Integrators who build gluing and coating cells keep asking us for a stand-alone plasma cleaner they can place at one customer's site. I'd like us to do an enclosed three-axis machine: the operator lays a flat part on it by hand, an open-air plasma jet sweeps the surface, and the part goes on to glue or paint. Figure on 60 machines a year. Build cost should land near €15,000, generator included.

The jet has to cover 900 x 450 mm of travel, with 160 mm up and down, at 350 mm/s across and 150 mm/s vertically. Part plus fixture weighs up to 15 kg, and the vertical axis should carry a 3 kg tool. The gap from nozzle to part should hold within 1 mm over the whole area, or the treatment goes patchy. Integrators bring their own fixtures, and a fixture must go back to the same place after a change. Someone loads it every minute or so all shift, standing, so keep the loading height under 1.1 m. Nobody may reach a moving part or the live jet, and reaching in must not cost a re-homing each time.

The usual bay is 1.6 x 1.6 m with ducting at 2.2 m, and that has to include everything that sticks out, doors shut. Two people must be able to move it into place without a forklift, so stay under 350 kg. The site gives us 230 V single phase on a 16 A circuit (plan on 2.2 kW), dry air at 5 bar with 60 L/min to spare, and a 125 mm extraction duct from above for the ozone. You choose how it's made and who supplies it.

## Design

**What the sweep asks of the axes**

I take 3 m/s² as the working acceleration, which reaches 350 mm/s in 20 mm. A 10 mm aluminium table with its saddle and blocks comes to about 13 kg, so the loaded table is 28 kg and needs 28 x 3 = 84 N. A head with its vertical axis should stay near 12 kg: 36 N, plus about 20 N for seals and cables.

The harder case is a hand reaching in. The table must then stop from full speed in a few hundredths of a second, and that sizes its drive.

**Fitting the bay**

The electrical plate is 590 mm wide. Standing beside a 1,400 mm cabinet and facing the front, it would break the 1.6 m limit, so electrics and generator go underneath. The deck's frame tops out at 820 mm and the table at 984 mm.

The robot is a bench unit that stands on two deck bearers on four rubber feet. It can be built and aligned on its own and lifted in whole. The feet stand 80 and 110 mm from the ends of their bearers, so 40 mm profile is enough there.

**Moving the table, not the bridge**

A travelling bridge would save some depth. With its head it weighs about 28 kg, no less than the loaded table, and its columns stand over a metre apart and must not rack. The high-voltage lead would also have to follow a third axis. With a fixed bridge the table sweeps 420 + 450 = 870 mm, which fits a base 1,080 mm deep.

**A reach-in that stops the table in time**

An interlocked front door is cheap, but it costs the operator two movements every minute. A light curtain of 14 mm resolution leaves the front open. I allow 12 ms for the curtain, 10 for its relay, 8 for torque off and 28 for the motor's dynamic braking. At 2 mm/ms, 58 ms asks for 116 mm. The table's front edge stops 153 mm behind the beams.

The curtain opens the drives' safe torque off, the generator's enable loop and the Z brake's feed. Mains and encoders stay live, so no position is lost, and work resumes after a start button. The emergency stops drop the contactors too.

**Three drives**

*Table (Y).* Stopping 28 kg from 0.35 m/s in 28 ms takes 350 N, besides the inertia of screw and rotor. A 400 W servo (1.27 N m) on a 16 x 10 mm ball screw gives 1.27 x 2π x 0.9 / 0.010 = about 715 N, at 2,100 of its 3,000 rpm. The belt drive used on X would give only 215 N, so every such stop would ask for more than the motor's rated torque. Two 15 mm rails stand 600 mm apart.

*Head (X).* The same screw, stretched to about 1,000 mm for 900 mm of travel, has a whirling limit near 2,000 rpm and would have to run at 2,100. A thicker screw would do, but a 25 mm toothed belt costs less. The 20-tooth pulley moves 100 mm a turn. Driven directly, the motor gives 72 N against the 56 N needed, so a 3:1 gearbox raises that to 215 N. One 20 mm rail with two blocks carries the head. Its overhang of about 114 mm makes 13 N m, or some 325 N on the ball rows of each block; a block is rated 10.3 kN.

*Torch (Z).* About 5 kg needs 64 N while accelerating upward. A 200 W servo on a 12 x 4 mm screw gives 900 N. It is oversized, but it shares the 60 mm flange and motor mount of the Y axis. A 4 mm ball screw runs back under load, so this motor has a brake.

Each axis has a home sensor, two limit sensors and urethane buffers beyond them.

**Keeping the gap even**

The table rests on risers 650 mm apart. With 150 N at its middle, and no help from the saddle, a 10 mm plate sags 150 x 650³ / (48 x 69,000 x 35,000) = 0.36 mm. The jet also works up to 125 mm outside the risers, where the plate tips up by 3 x 0.36 / 650 x 125 = 0.2 mm: 0.56 mm in all. At 8 mm it would be 1.1 mm, over the limit before the table's own sag and its flatness are counted. It is laser-cut from 6061 plate, with an M6 grid at 100 mm and two reamed 8 mm holes 700 mm apart, so a fixture returns to its place.

The beam is a 6063 extrusion with a closed void, which can't be milled over 1,076 mm. Sixty machines use 65 m of it a year. Only the rail's seat, the idler's way, the gearbox pilot and the ends are milled. Dowels carry the alignment from the base walls up to the beam, and from the X carriage to the Z housing. The paired holes are reamed together, so those pieces stay marked sets.

**The jet**

A straight jet needs no spin motor on the head. Air passes a 1.5 mm orifice, which meters about 50 L/min at 2 bar, then six leaning holes that spin it round a copper electrode. The arc strikes over 10 mm to the earthed casing and is blown down to a 4 mm mouth. Alumina and PTFE insulate the live parts. The nozzle screws off with two 17 mm spanners. The alumina tube is bought; the rest of the torch's body is turned from bar, rod or tube.

**A cabinet for sixty a year**

A welded steel frame needs a jig, straightening and paint. Slotted 6063 profile is sawn, drilled and tapped, keeps the mass down, and gives integrators slots for their own brackets. The painted panels, of steel and aluminium, are laser-cut, and the panes are 4 mm acrylic. No moulds are bought, though the beam needs an extrusion die. Brackets and covers are laser-cut, and folded where they need a bend; bearing blocks, saddles and the X carriage are milled from 6061 plate.

Motors, drives, screws, rails, generator, curtain, controls and levelling castors are bought. The castors let two people roll the machine and then set it level.

**Leads to a moving head**

A conduit rises behind the table's sweep to the left end of the beam, and a cable chain runs on from there. In the chain a divider keeps the high-voltage lead from motor, encoder and sensor leads. That lead is 6.5 mm thick and is laid to bends of 65 mm or more. Three glands on the head hold the torch's leads, whose loops take up the Z stroke.

**Building and servicing it**

The frame goes together first, then electrics, deck and generator. The robot is built beside it, lifted in and screwed down from below. Each ball nut is screwed to its saddle only once the rails have set the saddle's place. Panels, doors, header and roof close the machine.

For greasing, a strip over each Y rail slides out with the bridge in place. The X cover slides out sideways once a side pane is off.

**Against the brief**

- Travel 900 x 450 x 160 mm: met. The table is 420 mm deep, so the last 30 mm of Y runs past its front edge. The nozzle comes down to 8 mm above the bare table.
- Speeds: met. The motors turn at 630 (X), 2,100 (Y) and 2,250 rpm (Z), of 3,000.
- 3 kg tool: met by the sums above.
- 15 kg: met in drive force; to be tested at the table's centre, where it also loads the ball nut sideways.
- Gap within 1 mm: missed by the sums. 15 kg at the table's centre takes 0.56 mm if it is spread over the table's depth, and the bare table may be out by 0.4 mm. The rail bearers sag another 75 x 970³ / (48 x 69,000 x 162,000) = 0.13 mm at mid-span, against 0.05 mm at the front of the stroke: 1.04 mm in all. The table must go to 12 mm, which makes that 0.80 mm, and then be tested with the same load. Rolled plate doesn't promise the 0.4 mm, so each table is gauged from the head once it is screwed down, and changed if it is out by more. A heavy load at the centre also leans on the Y ball nut, so fixtures should carry weight out to the risers. The buyer has yet to agree to that; if he doesn't, the saddle's joint to the table must give vertically.
- Fixture location: met by the two reamed holes.
- Loading height: met, 984 mm, which leaves 116 mm for a fixture under 1.1 m.
- Bay: met. The machine is about 1.40 m wide, 1.39 m deep from start button to air hose, and 1.98 m to the top of the signal tower, against 1.6 x 1.6 x 2.2 m.
- Mass: estimated at 272 kg of 350; to be weighed.
- Safe reach-in: 153 mm against 116 mm, but the stop times are estimates, to be measured on the first machine.
- No re-homing: met, since a reach-in leaves the mains on.
- Supply: motors, generator and 24 V supply are rated 2.12 kW together before losses. At work the axes need only 56 x 0.35 + 84 x 0.35 + 64 x 0.15 = 59 W of their 1,000, so the draw should be near 1.2 kW of the 2.2; to be measured. The breaker is 16 A.
- Air: about 50 of 60 L/min; to be tested.
- Duct: a 125 mm spigot in the roof takes it, but it isn't yet shown to keep the ozone in. The front is open, and ozone would reach the operator if the extraction failed, so a vane switch at the spigot's mouth opens the generator's enable loop when the draught drops. The draught through the opening has to be measured, as has the ozone where the operator stands, and the switch set to suit. The site must first tell us its extraction flow: the opening has over 60 times the duct's area, and may have to shrink.
- €15,000: not costed; all pieces must be priced before release. Profile, flat sheet, the belt, the shared motor mount and the absence of moulds serve it.

The lower doors' magnetic catches alone would let anyone in to the mains and the generator's high voltage. Each door therefore has a cam lock too, which opens only with a key; its cam turns up 7 mm behind the deck rail. Behind the doors the drives, contactors, breakers, filter and 24 V supply are IP20, and the generator's sockets are shrouded; the isolator's contacts must still be made finger-safe.

One more point stays open: the torch leads' loops flex with every Z stroke, and their life has to be proved, or leads with a rated bending life chosen, before the first delivery.

design.py (build123d, millimetres) builds the pieces and their assembly, and ends with product, the parts list, where each made piece names the folder of its shop programs. Its other words: bodies: what moves as one, the first standing still; joins: how the copies of a body hold; joints: a tree, each at 0 in the pose drawn; holds_by: the pair that keeps a setting, or hand, or load; stops: copies that meet at the end of a range; loops: pins that close a linkage; couples: gears, screws, belts and cables; cables: drawn only; order: each copy with the way it comes from, and how far; show: about six seconds of the product at work; carries: the load of its use; yearly: how many are made in a year; spec: the ratings, loads, sizes and flows of such a product; drives: what moves each axis; tools: tool points with their payload; unit: two parts of one bought reducer or screw; tolerances: datums, sizes and fits that matter, by piece. Part 1 of 5:

FILE: design.py
"""Enclosed three-axis atmospheric plasma cleaner: a bench gantry robot with a straight jet, in a cabinet of slotted profile."""

import math
from functools import cache
from itertools import pairwise

from build123d import *


# ---------------------------------------------------------------- sizes: enclosure

WIDTH = 1400
DEPTH = 1250
CELL = 40  # slotted profile, 40 series, slot 8
SLOT_HALF = [(4.1, 20), (4.1, 15.5), (7.5, 15.5), (7.5, 18), (10.5, 18), (10.5, 12), (5.8, 7.3)]
LIP = 4.5
CORE_D = 6.8  # takes M8
ACCESS_D = 7  # lets the key through to an end screw
POST_X, POST_Y = (WIDTH - CELL) / 2, (DEPTH - CELL) / 2
SPAN_X, SPAN_Y = WIDTH - 2 * CELL, DEPTH - 2 * CELL
FRONT = -DEPTH / 2
FRAME_Z, DECK_Z, LINTEL_Z, ROOF_Z = 100, 820, 1410, 1710
FLOOR_Z = FRAME_Z + CELL
CABINET_H = DECK_Z - 2 * CELL - FLOOR_Z
CABINET_Z = FLOOR_Z + CABINET_H / 2
CHAMBER_H = ROOF_Z - CELL - DECK_Z
CHAMBER_Z = DECK_Z + CHAMBER_H / 2
HEADER_H = ROOF_Z - LINTEL_Z - 2 * CELL
HEADER_Z = (ROOF_Z + LINTEL_Z) / 2
FLOOR_BEARERS_X = (-510, -130, 130, 510)  # two under the electrical plate, two under the generator
CAP_T = 4
GUSSET, GUSSET_W, GUSSET_T, GUSSET_HOLE = 40, 28, 6, 24

CASTOR_PLATE, CASTOR_PLATE_T, CASTOR_BOLT = 95, 12, 58
CASTOR_INSET = 30  # from the post's axis to the swivel's
CASTOR_H = FRAME_Z - CASTOR_PLATE_T
CASTOR_TURN, CASTOR_WHEEL_D, CASTOR_TRAIL, CASTOR_PAD_X = 35, 54, 33, -16

BLOCK, BLOCK_HOLE, BLOCK_CORNER = 20, 9, 14  # twist-in panel block; its screw from the profile, and from a corner
PANEL_GAP = 1
FACE_T, PANEL_T, ROOF_T = 1.5, 1.2, 2
PANE_T, PANE_HOLE = 4, 6.5  # the holes leave a pane room to grow
HEADER_SCREWS_X = (-278, 0, 278)

DOOR_GAP = 3
DOOR_W, DOOR_H = (SPAN_X - CELL) / 2 - 2 * DOOR_GAP, CABINET_H - 2 * DOOR_GAP
DOOR_X = POST_X / 2
DOOR_OPENS = 183
HINGE_X, HINGE_OUT, HINGE_PITCH = (SPAN_X - DOOR_GAP) / 2, 6, 380
HINGE_W, HINGE_H, HINGE_T, KNUCKLE_D, HINGE_HOLES = 62, 50, 5, 11, 28
HANDLE_HOLES, HANDLE_W, HANDLE_H, HANDLE_FOOT = 90, 16, 38, 6
STILE_X = CELL + DOOR_GAP
CATCH_FOOT, STRIKE_T = 6, 3
LOCK_UP, LOCK_L, LOCK_SQUARE, LOCK_CAM = 238, 32.5, 8, (69, 16, 4)  # turned up, the cam laps the deck rail by 7

CURTAIN_W, CURTAIN_D, CURTAIN_L, CURTAIN_CAP = 36, 35, 570, 9
CURTAIN_Z = 1120
CURTAIN_HOLE, CURTAIN_LEAD_X = 14, 630
GRIP_Y, GRIP_H, GRIP_HOLE = -440, 20, 8
BOX_X, BOX_W, BOX_H, BOX_D, BOX_LID, BOX_EAR, BOX_LEAD_X = 523, 56, 50, 50, 16, 36, 505
SCREEN_X, SCREEN_W, SCREEN_H, SCREEN_CUT, SCREEN_GLASS = 280, 272, 190, (260, 178), (228, 136)
STOP_AT, KEY_AT = (535, 48), (535, -42)
BUTTON_HOLE = 22.3  # IEC 60947-5-1, size 22
TOWER_AT, TOWER_D, TOWER_FOOT, TOWER_RING, TOWER_LENS, TOWER_CAP = (-552, -555), 48, 82, 20, 123, 40
SPIGOT_AT, SPIGOT_D, SPIGOT_HOLES = (0, 400), 125, 104  # 125 mm duct
LAMP_AT, LAMP_L = (0, -400), 600
VANE_SWITCH_AT, VANE_CASE, VANE_LEAD_Z = (SPIGOT_AT[0], SPIGOT_AT[1] + 110), (40, 40, 32), -24
FAN_AT, FAN, FAN_T, FAN_HOLES, FAN_GUARD_T = (0, 120), 120, 25, 105, 3
ISOLATOR_AT, MAINS_AT, AIR_IN_AT = (-100, 150), (-100, -200), (-590, -60)  # on the back panel
GROMMETS_AT, GROMMET_HOLE, GROMMET_BORE = ((200, 552), (625, 552)), 46, 40
GENERATOR_Y, GENERATOR, GENERATOR_PLUGS_X, GENERATOR_PLUGS_Z = -250, (355, 400, 170), (-120, 0, 120), 90
# P-clips: bore, width, wall, from the screw to the bore
CLIPS = {"Loom clip": (28, 15, 2.8, 24), "Lead clip": (5, 12, 2.3, 14), "Sensor clip": (3, 10, 1.2, 9.5)}
CLIP_LEGS_T, LOOM_CLIPS_Y, LOOM_CLIPS_Z, LEAD_CLIPS_X = 2, (-340, -90, 180, 470), (1000, 1180, 1460), (-440, -150, 150, 440)

# Electrical plate, at arm's length behind the left door: (x, y, width, height, depth) of each unit
GEAR_Y, GEAR_PLATE_X, GEAR_PLATE_TOP, GEAR_PLATE_T, GEAR_FOOT = -200, (-270, 320), 277, 2, 30
GEAR_STAY_W, GEAR_STAY_UP, GEAR_STAY_BACK, GEAR_STAY_TAB = 25, 250, 330, (24, 12)  # each tab: from its screw to its bend, and to its end
ROW_DRIVES, ROW_CONTROL, ROW_MAINS, DUCTS_Y = 185, -45, -230, (55, -145)
DUCT_L, DUCT_W, DUCT_H, DUCT_PITCH, DUCT_WALL, DUCT_BEAD = 520, 40, 60, 20, 1.5, 0.5
UPRIGHT_DUCT_AT, DECK_DUCTS_Y = (285, -25), (100, 440)
DIN_L, DIN_W, DIN_H = 520, 35, 7.5  # top-hat rail, EN 60715
DIN_UNITS = {
    "Contactor": [(x, ROW_CONTROL, 45, 78, 85) for x in (-220, -160)],
    "Safety relay": [(-100, ROW_CONTROL, 45, 100, 115)],
    "Curtain relay": [(-40, ROW_CONTROL, 45, 100, 115)],
    "Power supply": [(20, ROW_CONTROL, 55, 100, 110)],
    "PLC": [(160, ROW_CONTROL, 180, 90, 83)],
    "Breaker": [(-160, ROW_MAINS, 36, 82, 70)],
    "Control breaker": [(-100, ROW_MAINS, 36, 82, 70)],
    "Mains filter": [(-220, ROW_MAINS, 50, 90, 65)],
    "Terminal row": [(20, ROW_MAINS, 124, 50, 48)],
    "Earth terminal": [(180, ROW_MAINS, 124, 50, 48)],
}
DRIVES_X, DRIVE, DRIVE_PLUGS_Y = {"Z": -120, "Y": -40, "X": 40}, (45, 150, 140), (-45, 0, 45)  # plugs: motor, encoder, PLC
BOARD_AT, BOARD, BOARD_T, BOARD_HOLES, BOARD_LIFT = (170, 180), (140, 90), 1.6, (130, 80), 10
BOARD_PLUGS = {"X": (-44, 37), "Y": (-18, 37), "Z": (8, 37), "brake": (32, 37), "stop": (50, 37),
               "X drive": (-44, -14), "Y drive": (-18, -14), "Z drive": (8, -14), "PLC": (-18, -37), "supply": (46, -37)}
LOOM_Z, FLOOR_RUN_X, FLOOR_RUN_Y = 714, 40, 300  # where the cables run under the deck and on the floor
LOOP_X, LOOP_Z = -592, 1610  # where they turn on the head, and how high the loops for the Z stroke stand
AIR_Z, AIR_OUT, AIR_UNIT_W, AIR_PORT_L = 520, 30, 44, 8
AIR_OUTSIDE_X = {"Filter regulator": 440, "Mist separator": 520}  # set and drained from outside
AIR_INSIDE_X = {"Air valve": 350, "Pressure switch": 270, "Flow switch": 190}
REDUCER_STEM_D, REDUCER_STEM_L, REDUCER_D, REDUCER_L, REDUCER_BORE = 8, 18, 10.5, 19, 6  # from an 8 mm push-in port to the torch's 6 mm tube

# ---------------------------------------------------------------- sizes: robot base and Y axis

BASE_W, BASE_FRONT, BASE_BACK = 1140, -555, 525
FOOT_D, FOOT_H, FOOT_X = 36, 28, 540
FOOT_GRIP = 26  # of the screw that comes up through the deck bearer into each foot
BASE_Z, BASE_TOP = DECK_Z + FOOT_H, 960
BASE_MID = (BASE_Z + BASE_TOP) / 2
SKIN, PLATE = 2, 10
WALL_H = BASE_TOP - BASE_Z - 2 * SKIN
CHEEK_X = (BASE_W - PLATE) / 2
WALLS_Y = (-475, 505)
BEARER_L, BEARER_Y = WALLS_Y[1] - WALLS_Y[0] - PLATE, sum(WALLS_Y) / 2
SEAM_Z, NOSE_Z, NOSE_ANGLE, NOSE_END = 898, 922, 35, -464
NOSE_RUN = (BASE_TOP - NOSE_Z) / math.tan(math.radians(NOSE_ANGLE))
SEAM = 0.6
BUTTONS_X, BUTTONS_UP, SMALL_HOLE = (335, 395, 455, 515), 29, 19.2
ROCKER_X, PLUG_X, ROCKER_Z, ROCKER_CUT = 489, -477, 872, (22.2, 19.4)
PENDANT_AT, PENDANT = (-520, -368), (80, 190, 22)
START_LEAD_AT = (-505, 914)
BUSH_X, BUSH_HOLE = GROMMETS_AT[0][0], 36
STAY, STAYS_X = 20, (-360, -255, -100, 100, 255, 360)
RAIL_COVER_X, SLIT_PLAY, SLIT_OVERRUN = 248, 1.5, 32  # the slits outlast a buffer that is squeezed by half
SPINE_W, SPINE_T, SPINE_SCREWS_X, SPINE_DOWELS_X = 120, 15, 30, 45
BEARER_W, BEARER_H, BEARER_SHOULDER, BEARER_SCREWS_Z, BEARER_DOWELS_Z = 20, 46, 3, (-16, -30), (-6, -40)

TABLE_W, TABLE_D, TABLE_T, TABLE_Y, TABLE_TOP = 940, 420, 10, 50, 984
TABLE_GRID, TABLE_DOWEL_D, TABLE_DOWELS = 100, 8, 700  # M6 fixture grid
# The table stays 38 behind the console's stop button and 153 behind the curtain's beams; ISO 13855 asks 2 mm/ms x 58 ms = 116
# (curtain 12 ms, relay 10, torque off 8, dynamic braking 28)
Y_RANGE = (-330, 120)
Y_RAIL_X, Y_RAIL_Y, Y_RAIL_L, Y_BLOCKS_Y = 300, -55, 760, (-40, 140)
RISER_W, RISER_H, RISER_T, RISER_L, RISER_OUT = 50, 40, 8, 230, 29
Y_COVER_W, Y_COVER_Y, COVER_BLOCK = 120, (-462, 421), (110, 20, 8)
HOOD_Y, HOOD_W, HOOD_D, HOOD_H, HOOD_T, HOOD_HOLES = 473, 126, 96, 40, 1.5, 96

# Profile rails: width, height, waist, screw, counterbore's depth, height over the block, gap under it,
# block's width and length, its steel length, its holes along and across
GUIDES = {15: (15, 15, 11, 4, 5.3, 28, 4.3, 34, 61.4, 39.4, 26, 26), 20: (20, 15.5, 14.6, 5, 8.5, 28, 6, 42, 69.1, 48.1, 32, 32)}
GUIDE_PITCH = 60
GUIDE_H = {size: row[5] for size, row in GUIDES.items()}
Y_SEAT_Z = TABLE_TOP - TABLE_T - RISER_H - GUIDE_H[15]

# A limit sensor trips 1 mm past each end of a range, and its drive stops from full speed in 2.2 more (Z: 0.7).
# The buffers stand 8 (X), 15 (Y) and 4 (Z) past the ends.
# Both ball screw drives: z runs from the screw's shoulder toward the motor, y away from the bed
BALL_SCREWS = {
    "Y": dict(d=16, lead=10, length=592, journal=12, end=10, fixed_d=28, free_d=26, free_w=8, clip=1.0, bed=38, free_t=12, buffer=(15, 30),
              nut_z=-169, nut_d=28, nut_l=57, flange=48, flats=40, circle=38, screw=5, buffer_at=(32, 0)),
    "Z": dict(d=12, lead=4, length=312, journal=10, end=8, fixed_d=26, free_d=22, free_w=7, clip=0.8, bed=62, free_t=10, buffer=(12, 8),
              nut_z=-92, nut_d=24, nut_l=40, flange=40, flats=30, circle=32, screw=4, buffer_at=(0, -23)),
}
NUT_FLANGE_T, NUT_ANGLES, SADDLE_L, SADDLE_R = 10, (0, 45, 135, 180, 225, 315), 48, 6.5
JOURNAL_L, DRIVE_END_L, BEARING_W, SPACER_L, LOCKNUT_L = 36, 15, 8, 8, 8
FIXED_Z, BOSS_D, BOSS_H, END_FLOAT = (-4, 13), 46, 2.4, 1
BEARING_CAP_D, BEARING_CAP_BORE, BEARING_CAP_T, BEARING_CAP_CIRCLE = 45, 23, 3, 35
COUPLING_Z, COUPLING_D, COUPLING_L = 37, 32, 32
MOTOR_Z, MOUNT_WINDOW = 82, 34
MOTOR, PILOT_D, MOTOR_FLANGE_T, SHAFT_D, SHAFT_L = 60, 50, 8, 14, 30  # 60 mm servo flange
MOTOR_HOLES = 70 / math.sqrt(2)
MOTOR_L, MOTOR_PLUGS_Z, MOTOR_PLUG_H, ROTOR_D, ROTOR_Z = 115, (62, 100), 16, 28, (20, 70)
Y_SHOULDER, Y_SCREW_Z, Y_BLOCK_W, Y_BLOCK_TOP, Y_EAR_H, Y_EAR_HOLES = 298, 922, 80, 32, 12, 104
Y_SADDLE = [(38, -20), (38, 18), (72, 18), (72, 52), (62, 52), (62, 32)]  # half its section
LEAD_IN = 0.5
SENSOR, SENSOR_HOLES, SENSOR_FOOT, SENSOR_LEAD_X, SENSOR_LEAD_HOLE = (26, 14, 14), 19, 3, 70, 16
FLAG_W, FLAG_L, FLAG_T, FLAG_HOLES, FLAG_END = 20, 30, 1, 10, 4

# ---------------------------------------------------------------- sizes: bridge and X axis

BRIDGE_Y = 95  # the bridge's other y sizes count from here
COLUMN_T, COLUMN_Y = 32, (-23, 87)
COLUMN_X = (BASE_W - COLUMN_T) / 2
SEAT_W, SEAT_H, SEAT_GROOVE, COLUMN_HOLES = 30, 40, 5.03, (3, 60)
SEAT_HOLES_Y, SEAT_HOLES_Z = 45, (-12, -30)
COLUMN_DOWEL_X = BASE_W / 2 - PLATE - SEAT_W / 2 + COLUMN_HOLES[0]
BEAM_Z, BEAM_H, BEAM_L = 1260, 100, BASE_W - 2 * COLUMN_T
X_SEAT_Y, X_WEB_Y, X_SEAT_W = 19, (32, 40), 24
BEAM_SECTION = [(COLUMN_Y[0], 50), (COLUMN_Y[0], 46), (23, 46), (23, 34), (X_SEAT_Y, 34), (X_SEAT_Y, 10), (X_WEB_Y[0], 10), (X_WEB_Y[0], -46),
                (COLUMN_Y[0], -46), (COLUMN_Y[0], -50), (X_WEB_Y[1], -50), (X_WEB_Y[1], 12), (COLUMN_Y[1], 12), (COLUMN_Y[1], 50)]
BEAM_VOID = [(29, 27), (38, 27), (44, 16), (74, 16), (74, 45), (36, 45), (34, 39), (29, 37)]
BEAM_BACK_Z = 31  # the middle of its rear face
BEAM_PORTS, BEAM_DOWELS = [(28.5, 43), (80, 43), (80, 18), (36, 16)], [(26, 16), (81, BEAM_BACK_Z)]
X_COVER_H, X_COVER_T = 70, 3  # leaves two slits of 11 to the beam's flanges: no finger reaches the belt
HEAD_X, X_TRAVEL = -450, 900
X_RAIL_L, X_RAIL_Z, X_BLOCKS = 1070, 22, 70
CARRIAGE_L, CARRIAGE_H, CARRIAGE_T, CARRIAGE_RIB, CARRIAGE_RIB_H, CARRIAGE_HOLES = 144, 90, 12, 12, 9, (54, 81)
CARRIAGE_Y = X_SEAT_Y - GUIDE_H[20]
SENSOR_CLIPS_X, SENSOR_CLIPS_Z = (-270, -90, 90, 270), -1  # they keep the far limit sensor's lead out of the belt clamp's way

# Belt drive, HTD 5M
BELT_PITCH, BELT_W, BELT_BACK, BELT_LAND, BELT_TOOTH = 5, 25, 1.2, 0.57, 2
PULLEY_TEETH, PULLEY_FLANGE_D, PULLEY_HUB_D, PULLEY_HUB_L = 20, 35, 26, 8
PITCH_R = PULLEY_TEETH * BELT_PITCH / math.tau
BELT_Y, BELT_Z, PULLEY_X, IDLER_X = 12, -18.5, 507, -508
GEARBOX_L, GEARBOX_SHAFT, GEAR_RATIO = 75, 35, 3
FORK_X, FORK_BACK, FORK_Z, FORK_GAP, FORK_H, FORK_HOLES = (-30, 10), 10, (-22, 20), 32, 24, 16
FORK_WAY_L, FORK_WAY_PLAY, FORK_WAY_R, FORK_RECESS_D, TAKE_UP = 56, 0.1, 10, 50, 4
IDLER_SHAFT_D, IDLER_PILOT_D, IDLER_SLEEVE_D = 10, 8, 15
CLAMP_L, CLAMP_W, CLAMP_T, CLAMP_FOOT, CLAMP_H, CLAMP_GROOVE, CLAMP_PLATE_T, CLAMP_HOLES = 60, 37, 10, 12, 18, 3.4, 3, (25, 29)
CLAMP_BODY_L, CLAMP_END_T = 52, 4  # its thin ends pass under the pulleys' flanges

CHAIN_PITCH, CHAIN_H, CHAIN_W, CHAIN_WALL, CHAIN_R, CHAIN_BEND = 36, 28, 50, 3, 67, 45
CHAIN_X, CHAIN_Y, CHAIN_BEND_X = -396, BRIDGE_Y + 45, 4
CHAIN_Z = BEAM_Z + (BEAM_H + CHAIN_H) / 2
CHAIN_LINKS, CHAIN_LYING, CHAIN_FOOT = 30, 10, 33
CHAIN_DIVIDER, CHAIN_COMB = (-11, -9.5), (6, 10)  # the comb stands so far beyond the foot's screws
# Leads to the head: diameter, seat in the conduit, place across the chain. The high voltage lies opposite the encoder's, and behind the divider
HEAD_LEADS = {"high voltage": (6.5, 2, -15), "earth": (3, 6, -7.5), "air": (6, 3, -2.5), "motor": (7, 1, 4.5), "sensors": (3, 4, 10), "encoder": (6, 5, 15.5)}
# The high voltage lead bends no tighter than ten diameters: it swings out round the others before the chain, and dips before its gland
HV_BEND_R, HV_SWING, HV_DIP = 10 * HEAD_LEADS["high voltage"][0], 34, 55
BRACKET_T = 4  # folded steel arms, brackets and stays
CONDUIT_D, CONDUIT_BORE, CONDUIT_SOCKET, FITTING_L = 28, 23, 20, 28
CONDUIT_TOP, CONDUIT_FOOT = (-485, BRIDGE_Y + 170, 1262), (-290, 555)
CONDUIT_WAY = [(-495, 298, 1165), (-495, 415, 1135), (-380, 495, 1030), (-295, 560, 945)]  # it passes over and behind the tallest work

# ---------------------------------------------------------------- sizes: Z axis, about its ball screw's shoulder, and torch

Z_TRAVEL, Z_BOTTOM, Z_W, Z_BACK_T, Z_FRONT = 160, 1157, 78, 8, 30
Z_BED = -BALL_SCREWS["Z"]["bed"]
Z_SECTION = [(39, Z_BED), (39, 2), (31, 2), (31, -6), (35, -10), (35, Z_BED + Z_BACK_T)]  # half of it
Z_PORTS = [(-14, Z_BED + 4), (14, Z_BED + 4), (-35, -2), (35, -2)]
Z_HOUSING = (-BALL_SCREWS["Z"]["length"], FIXED_Z[0])
Z_END = Z_HOUSING[0] - BALL_SCREWS["Z"]["free_t"]
Z_COVER_W, Z_COVER_T = 70, 2
Z_RAIL_L, Z_BLOCKS = 306, 62
SLIDE_Z, SLIDE_L, SLIDE_W, SLIDE_NECK, SLIDE_T = -78, 124, 60, 51, 8
SLIDE_Y = Z_BED + Z_BACK_T + GUIDE_H[15]
Z_SADDLE = [(29, SLIDE_Y + SLIDE_T), (29, 10), (48, 10), (48, 36), (37, 36), (37, 22)]  # half its section
TORCH_PLATE_W, TORCH_PLATE_H, TORCH_PLATE_T, TORCH_NECK_W, TORCH_CLAMP_UP = 98, 64, 8, 64, 90
TORCH_CLAMP_L, TORCH_CLAMP_T, TORCH_SPLIT, TORCH_CLAMP_HOLES = 30, 26, 1, 48
SHELF_W, SHELF_L, SHELF_Z, SHELF_HOLES, SHELF_GLANDS, SHELF_GLANDS_FORE = 72, 146, 22, 28, (88, 110, 132), 26  # the bracket that holds the torch's three leads
TIP_Z = 1152

TIP_D, TIP_L, TAPER_END, NOZZLE_L, CASING_D, CASING_L, BARREL_D, BARREL_L = 10, 50, 66, 80, 20, 68, 34, 170
MOUTH_D, MOUTH_L, THROAT_D, ARC_BORE, BARREL_BORE = 4, 32, 6, 13, 25
NOZZLE_THREAD, BARREL_THREAD = (14, 1, 10), (28, 1.5, 12)  # diameter, pitch, length
SEAL_D, SEAL_CORD, SEAL_GROOVE, SEAL_SEAT = 25, 2, 3, 28.2
CERAMIC_D, CERAMIC_BORE, CERAMIC_L, CERAMIC_SEAT = 20, 16, 36, 6
SWIRL_L, SWIRL_FLANGE, SWIRL_HOLE, SWIRL_R, SWIRL_LEAN, SWIRL_HOLES = 6, 2, 1.5, 5.6, 20, 6
ELECTRODE_D, ELECTRODE_L, ELECTRODE_HEAD, ELECTRODE_STEM = 4, 22, (8, 6), (5, 16)
SLEEVE_BORE, SLEEVE_LAP, TORCH_CAP_H, TORCH_CAP_BORE, AIR_PORT_Z = 15, 30, 32, 16, 11
SLEEVE_SEAL_D, SLEEVE_SEAL_CORD, SLEEVE_RECESS, SLEEVE_GAP = 16, 3, 1.6, 0.8  # squeezed by 20 %
FERRULE_FLATS, FERRULE_L, FERRULE_THREAD = 8, 18, 10
CASING_FLARE = (58, 63)
BARREL_NECK_D, BARREL_NECK_L = 32, 32  # its shoulder meets the clamp, and sets the nozzle's height
# Spanner flats: across, from, to. The torch's threads go together with nickel anti-seize paste
FLATS = {"Nozzle": (17, 64, 76), "Arc casing": (17, 20, 32), "Torch barrel": (30, 20, 36), "Torch cap": (30, 22, 34), "Electrode": (7, -8, 1)}
FLAT_RUN_OUT = 4
NOZZLE_RELIEF, ELECTRODE_RELIEF, TORCH_CAP_ROOM = (12.4, 2), (3.8, 1.5), 20
SWIRL_Z = BARREL_THREAD[2] - CERAMIC_SEAT + CERAMIC_L
SLEEVE_L = BARREL_L - BARREL_THREAD[2] - SWIRL_Z - SWIRL_FLANGE - SLEEVE_GAP
GLAND_THREAD, AIR_THREAD = (12, 1.5, 8), (9.73, 0.907, 6)  # M12 x 1.5 and R1/8
ORIFICE_D = 1.5

# ---------------------------------------------------------------- sizes: screws

PITCH = {3: 0.5, 4: 0.7, 5: 0.8, 6: 1, 8: 1.25, 12: 1.75}
CLEARANCE = {3: 3.4, 4: 4.5, 5: 5.5, 6: 6.6, 8: 9}
COUNTERBORE = {4: 8, 5: 10, 6: 11}
CAP_HEAD = {3: 5.5, 4: 7, 5: 8.5, 6: 10, 8: 13}
BUTTON_HEAD = {3: 5.7, 4: 7.6, 5: 9.5, 6: 10.5, 8: 14}
KEY = {3: (2.5, 2, 1.5), 4: (3, 2.5, 2), 5: (4, 3, 2.5), 6: (5, 4, 3), 8: (6, 5, 4)}  # cap screws, low heads, set screws
SUNK_HEAD = 2.24  # times the diameter
STANDARD = {"Cap": "ISO4762", "Button": "ISO7380", "Countersunk": "ISO10642", "Set": "ISO4026"}
CLINCH = {3: (4.2, 6.3, 1.5), 4: (5.4, 7.9, 2)}  # hole, body, height
STUD_D, STUD_L, LUG_T, LUG_L = 4, 8, 1, 16
DOWEL_D, DOWEL_L, DOWEL_ROOM = 5, 16, 2

RIGHT, LEFT, REAR, FORE, UP, DOWN = (1, 0, 0), (-1, 0, 0), (0, 1, 0), (0, -1, 0), (0, 0, 1), (0, 0, -1)
BOTH = (-1, 1)
CUT = Mode.SUBTRACT

# ---------------------------------------------------------------- where the pieces stand


def facing(at, way, x=None):
    """A place whose z points that way; its y points up unless x is given."""
    level = Vector(UP).cross(Vector(way))
    return Location(Plane(at, x or (level if level.length > 1e-6 else RIGHT), way))


def point(place, at):
    return (place * Pos(*at)).position


def heading(place, way):
    return point(place, way) - place.position


def grid(across, along, z=0):
    return [(i * across / 2, j * along / 2, z) for i in BOTH for j in BOTH]


def upright(x, y, z):
    return facing((x, y, z), UP)


def crosswise(side, z):
    return facing((0, side * POST_Y, z), RIGHT)


def lengthwise(x, z):
    return facing((x, 0, z), REAR)


LOW_Z, TOP_Z, POST_Z = FRAME_Z + CELL / 2, ROOF_Z - CELL / 2, (FRAME_Z + ROOF_Z) / 2
MEMBERS = {  # cells, length, places
    "Front post": (1, ROOF_Z - FRAME_Z, [upright(s * POST_X, -POST_Y, POST_Z) for s in BOTH]),
    "Rear post": (1, ROOF_Z - FRAME_Z, [upright(s * POST_X, POST_Y, POST_Z) for s in BOTH]),
    "Floor rail": (1, SPAN_X, [crosswise(s, LOW_Z) for s in BOTH]),
    "Deck rail": (2, SPAN_X, [crosswise(s, DECK_Z - CELL) for s in BOTH]),
    "Header rail": (1, SPAN_X, [crosswise(-1, z) for z in (LINTEL_Z + CELL / 2, TOP_Z)]),
    "Rear roof rail": (1, SPAN_X, [crosswise(1, TOP_Z)]),
    "Side rail": (1, SPAN_Y, [lengthwise(x, LOW_Z) for x in (-POST_X, POST_X, *FLOOR_BEARERS_X)]),
    "Deck bearer": (1, SPAN_Y, [lengthwise(s * FOOT_X, DECK_Z - CELL / 2) for s in BOTH]),
    "Side deck rail": (2, SPAN_Y, [lengthwise(s * POST_X, DECK_Z - CELL) for s in BOTH]),
    "Side roof rail": (1, SPAN_Y, [lengthwise(s * POST_X, TOP_Z) for s in BOTH]),
    "Door post": (1, CABINET_H, [upright(0, -POST_Y, CABINET_Z)]),
    "Wall post": (1, CHAMBER_H, [upright(x, y, CHAMBER_Z) for x, y in ((-POST_X, 0), (POST_X, 0), (0, POST_Y))]),
    "Door stile": (1, DOOR_H, [upright(s * (DOOR_X + e * (DOOR_W - CELL) / 2), -POST_Y, CABINET_Z) for s in BOTH for e in BOTH]),
    "Door rail": (1, DOOR_W - 2 * CELL, [facing((s * DOOR_X, -POST_Y, CABINET_Z + e * (DOOR_H - CELL) / 2), RIGHT) for s in BOTH for e in BOTH]),
}
AT = {name: places for name, (cells, length, places) in MEMBERS.items()}


def ends(span, *between):
    return (BLOCK_CORNER - span / 2, *between, span / 2 - BLOCK_CORNER)


SIDE_BAY, REAR_BAY = (SPAN_Y - CELL) / 2, (SPAN_X - CELL) / 2
PANELS = {  # the opening's width and height, the sheet, blocks along the top and bottom, blocks along the sides, the openings' middles
    "Header face": (SPAN_X, HEADER_H, FACE_T, ends(SPAN_X, *HEADER_SCREWS_X), (), [facing((0, -POST_Y, HEADER_Z), FORE)]),
    "Door sheet": (DOOR_W - 2 * CELL, DOOR_H - 2 * CELL, FACE_T, ends(DOOR_W - 2 * CELL), (), [facing((s * DOOR_X, -POST_Y, CABINET_Z), FORE) for s in BOTH]),
    "Side wall": (SIDE_BAY, CHAMBER_H, PANE_T, (), ends(CHAMBER_H, 0), [facing((s * POST_X, e * POST_Y / 2, CHAMBER_Z), (s, 0, 0)) for s in BOTH for e in BOTH]),
    "Rear wall": (REAR_BAY, CHAMBER_H, PANE_T, (), (-300, 300), [facing((s * POST_X / 2, POST_Y, CHAMBER_Z), REAR) for s in BOTH]),
    "Cabinet side": (SPAN_Y, CABINET_H, PANEL_T, ends(SPAN_Y, 0), (), [facing((s * POST_X, 0, CABINET_Z), (s, 0, 0)) for s in BOTH]),
    "Cabinet back": (SPAN_X, CABINET_H, PANEL_T, ends(SPAN_X, 0), (), [facing((0, POST_Y, CABINET_Z), REAR)]),
    "Roof": (SPAN_X, SPAN_Y, ROOF_T, (-330, 330), (-300, 300), [facing((0, 0, TOP_Z), UP)]),
    "Deck sheet": (SPAN_X, SPAN_Y, FACE_T, (-420, -140, 140, 420), (-300, 0, 300), [facing((0, 0, DECK_Z - 1.5 * CELL), DOWN)]),
}
BLOCKS = {}
for name, (w, h, t, across, up, middles) in PANELS.items():
    spots = [Pos(u, s * (h / 2 - BLOCK_HOLE)) * Rot(Z=90 + 90 * s) for u in across for s in BOTH]
    spots += [Pos(s * (w / 2 - BLOCK_HOLE), v) * Rot(Z=90 * s) for v in up for s in BOTH]
    BLOCKS[name] = [middle * spot for middle in middles for spot in spots]
    AT[name] = [middle * Pos(Z=BLOCK / 2) for middle in middles]
AT["Panel block"] = [place for places in BLOCKS.values() for place in places]


def stand(places, *pieces):
    """Gives these pieces, which share an origin, their place or places."""
    AT.update({piece: places if isinstance(places, list) else [places] for piece in pieces})


def at(piece):
    return AT[piece][0]


CORNERS = [(-1, -1), (1, -1), (1, 1), (-1, 1)]
stand([Pos(i * POST_X, j * POST_Y, ROOF_Z) for i, j in CORNERS], "Post cap")
stand([Pos(i * POST_X, j * POST_Y, CASTOR_H) * Rot(Z=90 * k) for k, (i, j) in enumerate(CORNERS)], "Castor plate")
stand([Pos(i * (POST_X - CASTOR_INSET), j * (POST_Y - CASTOR_INSET), CASTOR_H) * Rot(Z=90 + i * (90 - CASTOR_TURN)) for i, j in CORNERS],
      "Castor swivel", "Castor body", "Castor wheel", "Castor dial", "Castor pad")
stand([Pos(s * SPAN_X / 2, -POST_Y, DECK_Z) * Rot(Z=90 + 90 * s) for s in BOTH], "Gusset")
stand([facing((s * HINGE_X, FRONT, CABINET_Z + e * HINGE_PITCH / 2), FORE, (-s, 0, 0)) for s in BOTH for e in BOTH], "Frame leaf", "Door leaf")
stand([facing((s * STILE_X, FRONT, CABINET_Z), FORE, UP) for s in BOTH], "Handle")
stand([facing((0, FRONT + CELL, CABINET_Z + s * CELL), REAR, (s, 0, 0)) for s in BOTH], "Door catch")
stand([place * Pos(STILE_X, 0) for place in AT["Door catch"]], "Door strike")
stand([sheet * Pos(0, LOCK_UP, FACE_T) for sheet in AT["Door sheet"]], "Lock body", "Lock ring", "Lock cam")
stand([Pos(s * POST_X, FRONT, CURTAIN_Z) for s in BOTH], "Light curtain")
stand([place * Rot(Y=turn) * Pos(Z=CURTAIN_L / 2 + CURTAIN_CAP) for place in AT["Light curtain"] for turn in (0, 180)], "Curtain cap", "Curtain bracket")
stand(facing((BOX_X, FRONT, DECK_Z - CELL), FORE), "Start box", "Start button")
stand([facing((x, FRONT + CELL, DECK_Z - cells * CELL), REAR) for x, cells in ((-CURTAIN_LEAD_X, 1.5), (CURTAIN_LEAD_X, 1.5), (BOX_LEAD_X, 1))], "Lead bush")

HEADER, ROOF, BACK = at("Header face") * Pos(Z=FACE_T), at("Roof") * Pos(Z=ROOF_T), at("Cabinet back") * Pos(Z=PANEL_T)
stand(HEADER * Pos(SCREEN_X, 0), "Touchscreen", "Screen glass")
stand([at("Touchscreen") * Rot(Z=turn) * Pos(SCREEN_CUT[0] / 2 - 1, y, -FACE_T) for turn in (0, 180) for y in (-50, 50)], "Screen clamp")
stand(HEADER * Pos(*STOP_AT), "Stop body", "Stop head", "Stop ring", "Stop contacts")
stand(HEADER * Pos(*KEY_AT), "Key switch", "Key barrel", "Key ring", "Key contacts")
stand(ROOF * Pos(*TOWER_AT), "Tower foot", "Tower collar", "Tower lens", "Tower cap", "Tower nut")
stand(ROOF * Pos(*SPIGOT_AT), "Exhaust spigot")
stand(at("Roof") * Pos(*LAMP_AT), "Chamber lamp")
stand(at("Roof") * Pos(*VANE_SWITCH_AT), "Vane switch")
GRILLES = [place * Pos(*FAN_AT) for place in AT["Cabinet side"]]
stand([GRILLES[0] * Pos(Z=-FAN_T) * Rot(Y=180), GRILLES[1]], "Fan frame", "Fan rotor")  # the left one blows in, the right one out
stand([grille * facing((0, 0, -FAN_T), DOWN) for grille in GRILLES], "Fan guard")
stand(BACK * Pos(*ISOLATOR_AT), "Isolator knob", "Isolator ring", "Isolator contacts")
stand(BACK * Pos(*MAINS_AT), "Mains gland", "Mains gland nut")
stand(BACK * Pos(*AIR_IN_AT), "Air inlet", "Air inlet nut")
CEILING_Z = at("Deck sheet").position.Z
stand([Pos(x, y, CEILING_Z) for x, y in GROMMETS_AT], "Grommet")
stand([Pos(s * CURTAIN_LEAD_X, GRIP_Y, CEILING_Z) * Rot(Z=90 + 90 * s) for s in BOTH], "Cord grip")
stand(Pos(Z=FLOOR_Z), "Floor sheet")
stand(Pos(sum(FLOOR_BEARERS_X[2:]) / 2, GENERATOR_Y, FLOOR_Z + PANEL_T), "Generator")
stand([facing((SPAN_X / 2, y, TOP_Z), LEFT, DOWN) for y in LOOM_CLIPS_Y] + [facing((SPAN_X / 2, POST_Y, z), LEFT, FORE) for z in LOOM_CLIPS_Z], "Loom clip")
stand([facing((x, POST_Y - CELL / 2, TOP_Z), FORE, DOWN) for x in LEAD_CLIPS_X[2:]] + [facing((x, FRONT + CELL, TOP_Z), REAR, DOWN) for x in LEAD_CLIPS_X], "Lead clip")

GEAR = facing((sum(FLOOR_BEARERS_X[:2]) / 2, GEAR_Y, CABINET_Z), FORE)
GEAR_FLOOR, TRUNK_X = FLOOR_Z + PANEL_T - CABINET_Z, point(GEAR, UPRIGHT_DUCT_AT).X
stand(GEAR, "Electrical plate")
stand([Pos(x, GEAR_Y + GEAR_PLATE_T, CABINET_Z) for x in FLOOR_BEARERS_X[:2]], "Plate stay")
stand([GEAR * Pos(0, y) for y in (ROW_CONTROL, ROW_MAINS)], "DIN rail")
PLATE_DUCTS = [GEAR * Pos(0, y) for y in DUCTS_Y] + [GEAR * Pos(*UPRIGHT_DUCT_AT) * Rot(Z=90)]
DECK_DUCTS = [facing((TRUNK_X, DECK_DUCTS_Y[0], CEILING_Z - FACE_T), DOWN, REAR)]
DECK_DUCTS += [facing((TRUNK_X + s * (DUCT_L / 2 + DUCT_W), DECK_DUCTS_Y[1], CEILING_Z - FACE_T), DOWN) for s in BOTH]
stand(PLATE_DUCTS[:2] + DECK_DUCTS, "Wire duct")
stand(PLATE_DUCTS[2], "Upright duct")
stand([duct * Pos(Z=DUCT_H) for duct in PLATE_DUCTS + DECK_DUCTS], "Duct lid")
stand([GEAR * Pos(x, ROW_DRIVES) for x in DRIVES_X.values()], "Servo drive")
stand(GEAR * Pos(*BOARD_AT, BOARD_LIFT), "Interface board")
stand([at("Interface board") * Pos(*spot) for spot in grid(*BOARD_HOLES, -BOARD_LIFT)], "Board standoff")
for name, units in DIN_UNITS.items():
    stand([GEAR * Pos(x, y, DIN_H) for x, y, *size in units], name)
for name, x in AIR_OUTSIDE_X.items():
    stand(facing((x, BACK.position.Y, AIR_Z), REAR), name)
for name, x in AIR_INSIDE_X.items():
    stand(facing((x, POST_Y + BLOCK / 2, AIR_Z), FORE), name)
stand(at("Flow switch") * facing((-AIR_UNIT_W / 2 - AIR_PORT_L, 0, AIR_OUT), LEFT), "Air reducer")

# Robot base
stand(Pos(-CHEEK_X, 0, BASE_MID), "Left cheek")
stand(Pos(CHEEK_X, 0, BASE_MID), "Right cheek")
stand([Pos(0, y, BASE_MID) for y in WALLS_Y], "Base wall")
stand([facing((BUSH_X, y + PLATE / 2, BASE_MID), REAR) for y in WALLS_Y], "Cable bush")
stand([Pos(s * Y_RAIL_X, BEARER_Y, Y_SEAT_Z) for s in BOTH], "Rail bearer")
stand([Pos(x, BEARER_Y, BASE_TOP - SKIN - STAY / 2) for x in STAYS_X], "Top stay")
stand(Pos(0, BEARER_Y, Y_SCREW_Z - BALL_SCREWS["Y"]["bed"]), "Spine")
stand(Pos(0, BASE_FRONT, NOSE_Z), "Console")
stand(Pos(0, BASE_FRONT, BASE_Z), "Base front")
stand(Pos(Z=BASE_TOP - SKIN), "Base top")
stand([Pos(Z=BASE_TOP) * Rot(Y=180), at("Base top")], "Rail cover", "Base wing")
stand(Pos(Z=BASE_Z), "Base bottom")
stand([Pos(s * FOOT_X, y, BASE_Z) for s in BOTH for y in WALLS_Y], "Rubber foot")
SLOPE = at("Console") * Rot(X=NOSE_ANGLE) * Pos(0, BUTTONS_UP)
stand([SLOPE * Pos(x, 0) for x in BUTTONS_X], "Button nut")
stand(AT["Button nut"][:2], "Console button")
stand(AT["Button nut"][2], "Console stop")
stand(AT["Button nut"][3], "Console start")
stand(facing((ROCKER_X, BASE_FRONT, ROCKER_Z), FORE), "Rocker housing", "Rocker")
stand(facing((PLUG_X, BASE_FRONT, ROCKER_Z), FORE), "Pendant socket", "Pendant plug")
AT["Button nut"] = AT["Button nut"] + AT["Pendant socket"]
stand(Pos(*PENDANT_AT, BASE_TOP), "Pendant shell", "Pendant face")
stand(Pos(0, sum(Y_COVER_Y) / 2, BASE_TOP + COVER_BLOCK[2] + SKIN), "Y cover")
stand([Pos(0, y - s * COVER_BLOCK[1] / 2, BASE_TOP) for s, y in zip(BOTH, Y_COVER_Y)], "Cover block")
stand(Pos(0, HOOD_Y, BASE_TOP + HOOD_H), "Motor hood")
stand([Pos(s * HOOD_HOLES / 2, HOOD_Y, BASE_TOP) for s in BOTH], "Hood standoff")

# Y axis
stand(Pos(0, TABLE_Y, TABLE_TOP), "Table")
stand([facing((s * Y_RAIL_X, Y_RAIL_Y, Y_SEAT_Z), UP, REAR) for s in BOTH], "Y rail")
stand([facing((s * Y_RAIL_X, y, Y_SEAT_Z), UP, REAR) for s in BOTH for y in Y_BLOCKS_Y], "Y guide block")
stand([facing((s * Y_RAIL_X, sum(Y_BLOCKS_Y) / 2, Y_SEAT_Z + GUIDE_H[15]), UP, (s, 0, 0)) for s in BOTH], "Table riser")

# Bridge and X axis
stand(Pos(-COLUMN_X, BRIDGE_Y, BEAM_Z), "Left column")
stand(Pos(COLUMN_X, BRIDGE_Y, BEAM_Z), "Right column")
stand([facing((s * (BASE_W / 2 - PLATE - SEAT_W / 2), BRIDGE_Y + sum(COLUMN_Y) / 2, BASE_TOP - SKIN), UP, (s, 0, 0)) for s in BOTH], "Column seat")
BEAM = Pos(0, BRIDGE_Y, BEAM_Z)
stand(BEAM, "Beam")
stand(BEAM * facing((0, COLUMN_Y[0], 0), FORE), "X cover")
stand(BEAM * facing((0, X_SEAT_Y, X_RAIL_Z), FORE), "X rail")
stand([at("X rail") * Pos(HEAD_X + s * X_BLOCKS / 2, 0) for s in BOTH], "X guide block")
stand(BEAM * facing((HEAD_X, CARRIAGE_Y, 0), FORE), "X carriage")
stand(BEAM * facing((PULLEY_X, X_WEB_Y[1], BELT_Z), REAR, UP), "Gearbox", "Gearbox output", "Gearbox input")
stand(BEAM * facing((PULLEY_X, BELT_Y, BELT_Z), REAR, UP), "Pulley")
stand(BEAM * facing((0, BELT_Y, BELT_Z), FORE), "Belt")
stand(BEAM * Pos(HEAD_X, BELT_Y, BELT_Z - PITCH_R + BELT_LAND), "Belt clamp")
stand(at("Belt clamp") * Pos(Z=-BELT_LAND - BELT_BACK - CLAMP_PLATE_T), "Clamp plate")
IDLER = BEAM * facing((IDLER_X, BELT_Y, BELT_Z), FORE)
stand(IDLER, "Idler fork", "Idler shaft", "Idler pulley", "Idler sleeve")
stand(Pos(*CONDUIT_TOP), "Conduit bracket")
stand([facing(CONDUIT_TOP, DOWN), Pos(*CONDUIT_FOOT, CEILING_Z)], "Conduit fitting")
stand([fitting * Pos(Z=-t) for fitting, t in zip(AT["Conduit fitting"], (BRACKET_T, FACE_T))], "Conduit nut")
stand(Pos(*CONDUIT_TOP), "Conduit")

# Ball screw drives
DRIVE_AT = {"Y": facing((0, Y_SHOULDER, Y_SCREW_Z), REAR),
            "Z": facing((HEAD_X, BRIDGE_Y + CARRIAGE_Y - CARRIAGE_T - CARRIAGE_RIB + Z_BED, Z_BOTTOM - Z_END), UP, LEFT)}
for axis, place in DRIVE_AT.items():
    size = BALL_SCREWS[axis]
    stand(place, f"{axis} ball screw", f"{axis} bearing block")
    stand(place * Pos(Z=size["nut_z"]), f"{axis} ball nut", f"{axis} saddle")
    stand([place * Pos(Z=k * BEARING_W) for k in range(2)], f"{axis} thrust inner ring", f"{axis} thrust outer ring")
    stand(place * Pos(Z=2 * BEARING_W), f"{axis} spacer")
    stand(place * Pos(Z=2 * BEARING_W + SPACER_L), f"{axis} locknut")
    stand(place * Pos(Z=COUPLING_Z), f"{axis} coupling")
    stand(place * Pos(Z=-size["length"]), f"{axis} end block")
    stand(place * Pos(Z=-size["length"] - size["free_w"]), f"{axis} end inner ring", f"{axis} end outer ring", f"{axis} circlip")
Y_DRIVE, Z_DRIVE = DRIVE_AT.values()
stand([Y_DRIVE, Z_DRIVE], "Motor mount")
stand([place * Pos(Z=2 * BEARING_W) for place in DRIVE_AT.values()], "Bearing cap")
stand([Y_DRIVE * Pos(Z=MOTOR_Z), at("Gearbox") * Pos(Z=GEARBOX_L)], "Servo motor", "Servo shaft")
stand(Z_DRIVE * Pos(Z=MOTOR_Z) * Rot(Z=-90), "Brake motor", "Brake motor shaft")
SPINE_SEATS = [Y_DRIVE * Pos(Z=sum(FIXED_Z) / 2), at("Y end block") * Pos(Z=-BALL_SCREWS["Y"]["free_t"] / 2)]


def buffers(axis):
    spot = BALL_SCREWS[axis]["buffer_at"]
    return [DRIVE_AT[axis] * facing((*spot, FIXED_Z[0]), DOWN), at(f"{axis} end block") * Pos(*spot)]


stand(buffers("Y"), "Long buffer")
stand(buffers("Z") + [BEAM * facing((s * BEAM_L / 2, CARRIAGE_Y - CARRIAGE_T / 2, 0), (-s, 0, 0)) for s in BOTH], "Buffer")

# Z axis and torch
stand(Z_DRIVE, "Z housing")
stand(Z_DRIVE * facing((0, Z_FRONT, (Z_END + FIXED_Z[1]) / 2), REAR), "Z cover")
stand(Z_DRIVE * facing((0, Z_BED + Z_BACK_T, sum(Z_HOUSING) / 2), REAR, UP), "Z rail")
stand([Z_DRIVE * facing((0, Z_BED + Z_BACK_T, SLIDE_Z + s * Z_BLOCKS / 2), REAR, UP) for s in BOTH], "Z guide block")
stand(Z_DRIVE * facing((0, SLIDE_Y, SLIDE_Z), REAR), "Z slide")
stand(at("Z saddle") * facing((0, Z_SADDLE[3][1], -SADDLE_L / 2), REAR), "Torch plate")
stand(at("Torch plate") * facing((0, TORCH_CLAMP_UP, TORCH_PLATE_T + TORCH_CLAMP_T), REAR), "Torch clamp", "Torch clamp cap")
TIP = Pos(HEAD_X, at("Torch clamp").position.Y, TIP_Z)
BARREL = TIP * Pos(Z=NOZZLE_L + CASING_L)
stand(TIP, "Nozzle")
stand(TIP * Pos(Z=NOZZLE_L), "Arc casing")
stand(BARREL, "Torch barrel")
stand(BARREL * Pos(Z=SWIRL_Z), "Ceramic tube", "Swirl ring")
stand(BARREL * Pos(Z=SWIRL_Z - SWIRL_L), "Electrode")
stand(BARREL * Pos(Z=SWIRL_Z + SWIRL_FLANGE), "Insulating sleeve", "Lead ferrule")
stand(at("Insulating sleeve") * Pos(Z=SLEEVE_L + (SLEEVE_GAP - SLEEVE_RECESS) / 2), "Sleeve O-ring")
stand(BARREL * Pos(Z=BARREL_L), "Torch cap")
stand([BARREL * Pos(Z=z) for z in (SEAL_GROOVE / 2, BARREL_L - SEAL_GROOVE / 2)], "O-ring")
stand(at("Torch cap") * facing((-BARREL_D / 2, 0, AIR_PORT_Z), LEFT), "Air fitting")
stand(at("Torch cap") * Pos(Z=TORCH_CAP_H), "Torch gland")
stand(Pos(Z_DRIVE.position) * Pos(-Z_W / 2, 0, SHELF_Z) * Rot(Z=90), "Lead bracket")
stand([facing((BASE_W / 2, *START_LEAD_AT), RIGHT)] + [at("Lead bracket") * Pos(-SHELF_GLANDS_FORE, y, BRACKET_T) for y in SHELF_GLANDS], "Gland")

# Each flag points along its y into its axis' sensors: limit, home, limit.
stand([at("Belt clamp") * Pos(0, CARRIAGE_Y - BELT_Y + CLAMP_FOOT / 2, CLAMP_H),
       at("Y saddle") * facing((-Y_SADDLE[0][0], -4, -SADDLE_L / 2), LEFT, DOWN),
       at("Z slide") * facing((-SLIDE_NECK / 2, Z_BLOCKS / 2, SLIDE_T / 2), LEFT, REAR)], "Flag")
SENSOR_RUNS = [(at("Flag"), X_WEB_Y[0] - CARRIAGE_Y - CLAMP_FOOT / 2, 0, X_TRAVEL), (AT["Flag"][1], BALL_SCREWS["Y"]["bed"] - 4, -Y_RANGE[1], -Y_RANGE[0]),
               (AT["Flag"][2] * Rot(Y=180) * Pos(Z=-FLAG_T), GUIDE_H[15] + SLIDE_T / 2, 0, Z_TRAVEL)]
stand([flag * facing((x, reach, FLAG_T / 2), FORE, RIGHT) for flag, reach, first, last in SENSOR_RUNS
       for x in (first - FLAG_W / 2 - 1, first + FLAG_W, last + FLAG_W / 2 + 1)], "Slot sensor")
stand([sensor * facing((SENSOR_LEAD_X, 0, -Z_BACK_T), DOWN) for sensor in AT["Slot sensor"][::6]], "Sensor bush")
stand([BEAM * facing((x, X_WEB_Y[0], SENSOR_CLIPS_Z), FORE, DOWN) for x in SENSOR_CLIPS_X], "Sensor clip")

# Protective earth: a flush-head stud in each painted panel; a screw in the frame, the electrical plate, the generator and each part of the robot
STUDS = [("Door sheet", 1, (0, -180)), ("Door sheet", 2, (0, -180)), ("Cabinet side", 1, (0, -200)), ("Cabinet side", 2, (0, -200)),
         ("Cabinet back", 1, (-200, -200)), ("Deck sheet", 1, (305, -550)), ("Header face", 1, (STOP_AT[0] - 23, STOP_AT[1])), ("Roof", 1, (560, 100))]
stand([AT[sheet][k - 1] * (Pos(*spot) if sheet == "Deck sheet" else facing((*spot, PANELS[sheet][2]), DOWN)) for sheet, k, spot in STUDS], "Earth stud")
PANEL_LUGS = [stud * Pos(Z=PANELS[sheet][2]) for stud, (sheet, k, spot) in zip(AT["Earth stud"], STUDS)]
stand([lug * Pos(Z=LUG_T) for lug in PANEL_LUGS], "Earth nut")
SCREWED_LUGS = {"plate": GEAR * Pos(140, -280) * Rot(Z=-90), "generator": at("Generator") * facing((60, GENERATOR[1] / 2, 70), REAR, RIGHT),
                "base": at("Spine") * Pos(40, 440) * Rot(Z=-90), "beam": BEAM * facing((420, COLUMN_Y[1], BEAM_BACK_Z), REAR, UP),
                "spine": at("Spine") * facing((-SPINE_W / 2, 0, -SPINE_T / 2), LEFT, DOWN), "table": at("Y saddle") * facing((Y_SADDLE[0][0], -10, -SADDLE_L / 2), RIGHT, FORE),
                "torch": at("Torch clamp cap") * facing((TORCH_NECK_W / 2, 12, 9), RIGHT)}
stand(PANEL_LUGS, "Earth lug")
stand(facing((-POST_X, POST_Y - CELL / 2, FLOOR_Z + 80), FORE, LEFT), "Frame earth lug")


def root(rising, low, high):
    for _ in range(28):
        middle = (low + high) / 2
        low, high = (middle, high) if rising(middle) < 0 else (low, middle)
    return middle


@cache
def chain_pins(bend_x):
    """The cable chain's pins (x, z): along the beam, round the bend, and back to the head."""
    def track(run):
        turn = min(max((run - bend_x) / CHAIN_R, 0), math.pi)
        back = max(run - bend_x - math.pi * CHAIN_R, 0)
        return min(run, bend_x) + CHAIN_R * math.sin(turn) - back, CHAIN_Z + CHAIN_R * (1 - math.cos(turn))

    runs = [CHAIN_X]
    for _ in range(CHAIN_LINKS):
        last = track(runs[-1])
        runs.append(root(lambda run: math.dist(track(run), last) - CHAIN_PITCH, runs[-1], runs[-1] + 2 * CHAIN_PITCH))
    return [track(run) for run in runs]


def link_slopes(bend_x):
    pins = chain_pins(bend_x)
    return [math.degrees(math.atan2(b[1] - a[1], b[0] - a[0])) for a, b in zip(pins, pins[1:])]


PINS, SLOPES = [(x, CHAIN_Y, z) for x, z in chain_pins(CHAIN_BEND_X)], link_slopes(CHAIN_BEND_X)
stand([Pos(*pin) * Rot(Y=-slope) for pin, slope in zip(PINS, SLOPES)], "Chain link")
stand(Pos(*PINS[0]), "Chain anchor")
stand(Pos(*PINS[-1]) * Rot(Y=180), "Chain end")
stand(Pos(HEAD_X, Z_DRIVE.position.Y - Z_BED, PINS[-1][2] + CHAIN_H / 2), "Chain arm")

# ---------------------------------------------------------------- screw and dowel patterns


def names(*pieces):
    return [f"{piece}-{k + 1}" for piece in pieces for k in range(len(AT[piece]))]


def place_of(copy):
    piece, number = copy.rsplit("-", 1)
    return AT[piece][int(number) - 1]


def more(piece, places):
    """Adds copies of a piece, and gives their names."""
    AT[piece] = AT.get(piece, []) + places
    return names(piece)[-len(places):]


class Screws:
    """Like screws at the same seats on each owner. out: the way their heads face; grip: from the seat to the thread;
    deep: the tapped depth, if it isn't 1.5 pitches past the tip; slot: each goes into a hammer nut in a profile's slot.
    Those of the robot go in with medium threadlocker."""

    def __init__(self, kind, d, length, owners, seats, out, grip, deep=None, slot=False):
        self.kind, self.d, self.length, self.grip = kind, d, length, grip
        self.deep = deep or math.ceil(length - grip + 1.5 * PITCH[d])
        self.seats = [facing(seat, out) for seat in seats]
        self.places = [owner * seat for owner in owners for seat in self.seats]
        self.names = more(f"{kind} screw M{d}x{length}", self.places)
        self.nuts = more(f"Hammer nut M{d}", [in_slot(place * Pos(Z=-grip - LIP)) for place in self.places]) if slot else []

    def threads(self):
        return [thread(False, self.d, PITCH[self.d], point(seat, (0, 0, -self.grip)), point(seat, (0, 0, -self.grip - self.deep))) for seat in self.seats]


def thread(male, d, pitch, start, end):
    start, end = [(0, 0, v) if isinstance(v, (int, float)) else v for v in (start, end)]
    return {"male": male, "d": d, "pitch": pitch, "from": list(start), "to": list(end)}


def member_at(spot):
    """The name and the place of the profile in which a point lies."""
    for name, (cells, length, places) in MEMBERS.items():
        for copy, place in zip(names(name), places):
            x, y, z = point(place.inverse(), spot)
            if abs(x) < CELL / 2 and abs(y) < cells * CELL / 2 and abs(z) < length / 2:
                return copy, place


def in_slot(place):
    return facing(place.position, heading(place, UP), tuple(heading(member_at(place.position)[1], UP)))


def pair(apart, y=0, z=0):
    return [(s * apart / 2, y, z) for s in BOTH]


def rail_screws(piece, size, length):
    height, d, sink = GUIDES[size][1], *GUIDES[size][3:5]
    count = (length - size) // GUIDE_PITCH + 1
    return Screws("Cap", d, 16, AT[piece], [((k - (count - 1) / 2) * GUIDE_PITCH, 0, height - sink) for k in range(count)], UP, height - sink)


def block_screws(piece, size, length, grip):
    return Screws("Cap", GUIDES[size][3], length, AT[piece], grid(*GUIDES[size][10:], GUIDE_H[size] + grip), UP, grip, deep=GUIDES[size][3] + 1)


# Enclosure
END_SCREWS = {name: [Screws("Button", 8, 20, places, [(0, (k - (cells - 1) / 2) * CELL, s * (length / 2 + LIP)) for k in range(cells)], (0, 0, s), LIP) for s in BOTH]
              for name, (cells, length, places) in MEMBERS.items() if name not in ("Front post", "Rear post", "Door stile")}
PANEL_SCREWS = {name: Screws("Button", 5, 12 if row[2] == PANE_T else 10, BLOCKS[name], [(0, 0, BLOCK / 2 + row[2])], UP, row[2]) for name, row in PANELS.items()}
POST_SCREWS = Screws("Countersunk", 8, 25, AT["Castor plate"], [(0, 0, 0)], DOWN, CASTOR_PLATE_T)
CASTOR_SCREWS = Screws("Countersunk", 6, 20, AT["Castor plate"], [(CASTOR_BOLT, 0, 0), (0, CASTOR_BOLT, 0)], DOWN, CASTOR_PLATE_T, slot=True)
GUSSET_SCREWS = [Screws("Cap", 6, 16, AT["Gusset"], [seat], out, GUSSET_T, slot=True)
                 for seat, out in (((GUSSET_HOLE, 0, GUSSET_T), UP), ((GUSSET_T, 0, GUSSET_HOLE), RIGHT))]
FRAME_LEAF_SCREWS, DOOR_LEAF_SCREWS = [
    Screws("Countersunk", 5, 16, AT["Frame leaf"], [(s * STILE_X / 2, e * HINGE_HOLES / 2, HINGE_T) for e in BOTH], UP, HINGE_T, slot=True) for s in BOTH]
HANDLE_SCREWS = Screws("Cap", 5, 16, AT["Handle"], pair(HANDLE_HOLES, 0, HANDLE_FOOT), UP, HANDLE_FOOT, slot=True)
CATCH_SCREWS = Screws("Cap", 5, 16, AT["Door catch"], [(0, 0, CATCH_FOOT)], UP, CATCH_FOOT, slot=True)
STRIKE_SCREWS = Screws("Countersunk", 5, 12, AT["Door strike"], [(0, 0, STRIKE_T)], UP, STRIKE_T, slot=True)
LOCK_SCREWS = Screws("Button", 5, 10, AT["Lock body"], [(0, 0, -LOCK_L - LOCK_CAM[2])], DOWN, LOCK_CAM[2] / 2 + 0.1)
CURTAIN_SCREWS = Screws("Button", 4, 10, AT["Curtain cap"], [(0, -CURTAIN_HOLE, FACE_T)], UP, FACE_T, deep=CURTAIN_CAP)
GRIP_SCREWS = Screws("Button", 4, 20, AT["Cord grip"], [(GRIP_HOLE, 0, -FACE_T)], DOWN, FACE_T + GRIP_H / 2, deep=GRIP_H / 2)
BRACKET_SCREWS = Screws("Button", 5, 10, AT["Curtain bracket"], [(0, -FACE_T, CURTAIN_HOLE)], FORE, FACE_T, slot=True)
BOX_SCREWS = Screws("Button", 5, 12, AT["Start box"], [(s * BOX_EAR, -s * CELL / 2, 3) for s in BOTH], UP, 3, slot=True)
SPIGOT_SCREWS = Screws("Button", 4, 6, AT["Exhaust spigot"], grid(SPIGOT_HOLES, SPIGOT_HOLES, -ROOF_T), DOWN, ROOF_T, deep=4)
LAMP_SCREWS = Screws("Button", 4, 8, AT["Chamber lamp"], pair(LAMP_L - 100, 0, ROOF_T), UP, ROOF_T)
VANE_SCREWS = Screws("Button", 4, 8, AT["Vane switch"], pair(24, 0, ROOF_T), UP, ROOF_T)
FAN_SCREWS = Screws("Button", 4, 10, GRILLES, grid(FAN_HOLES, FAN_HOLES, PANEL_T), UP, PANEL_T, deep=FAN_T)
FAN_GUARD_SCREWS = Screws("Button", 4, 10, AT["Fan guard"], grid(FAN_HOLES, FAN_HOLES, FAN_GUARD_T), UP, FAN_GUARD_T)
CLIP_SCREWS = Screws("Button", 5, 12, AT["Loom clip"] + AT["Lead clip"], [(0, 0, CLIP_LEGS_T)], UP, CLIP_LEGS_T, slot=True)
FLOOR_SCREWS = Screws("Button", 5, 10, AT["Floor sheet"], [(x, s * 530, PANEL_T) for x in FLOOR_BEARERS_X[::3] for s in BOTH], UP, PANEL_T, slot=True)
GENERATOR_SCREWS = Screws("Button", 5, 12, AT["Generator"], grid(FLOOR_BEARERS_X[3] - FLOOR_BEARERS_X[2], 320, 2), UP, 2 + PANEL_T, slot=True)
GEAR_SCREWS = Screws("Button", 5, 12, AT["Plate stay"], [(0, GEAR_FOOT - 12, GEAR_FLOOR + GEAR_PLATE_T)], UP, GEAR_PLATE_T + PANEL_T, slot=True)
STAY_FOOT_SCREWS = Screws("Button", 5, 16, AT["Plate stay"], [(0, GEAR_STAY_BACK, GEAR_FLOOR + BRACKET_T)], UP, BRACKET_T + PANEL_T, slot=True)
STAY_TOP_SCREWS = Screws("Button", 4, 8, AT["Plate stay"], [(0, -GEAR_PLATE_T, GEAR_STAY_UP)], FORE, GEAR_PLATE_T)
DIN_SCREWS = Screws("Button", 4, 6, AT["DIN rail"], pair(DIN_L - 14, 0, 1), UP, 1)
DUCT_SCREWS, DECK_DUCT_SCREWS = [Screws("Button", 4, 8, ducts, pair(DUCT_L - 40, 0, 2), UP, 2) for ducts in (PLATE_DUCTS, DECK_DUCTS)]
DRIVE_SCREWS = Screws("Button", 4, 8, AT["Servo drive"], [(0, s * (DRIVE[1] / 2 + 8), 4) for s in BOTH], UP, 4)
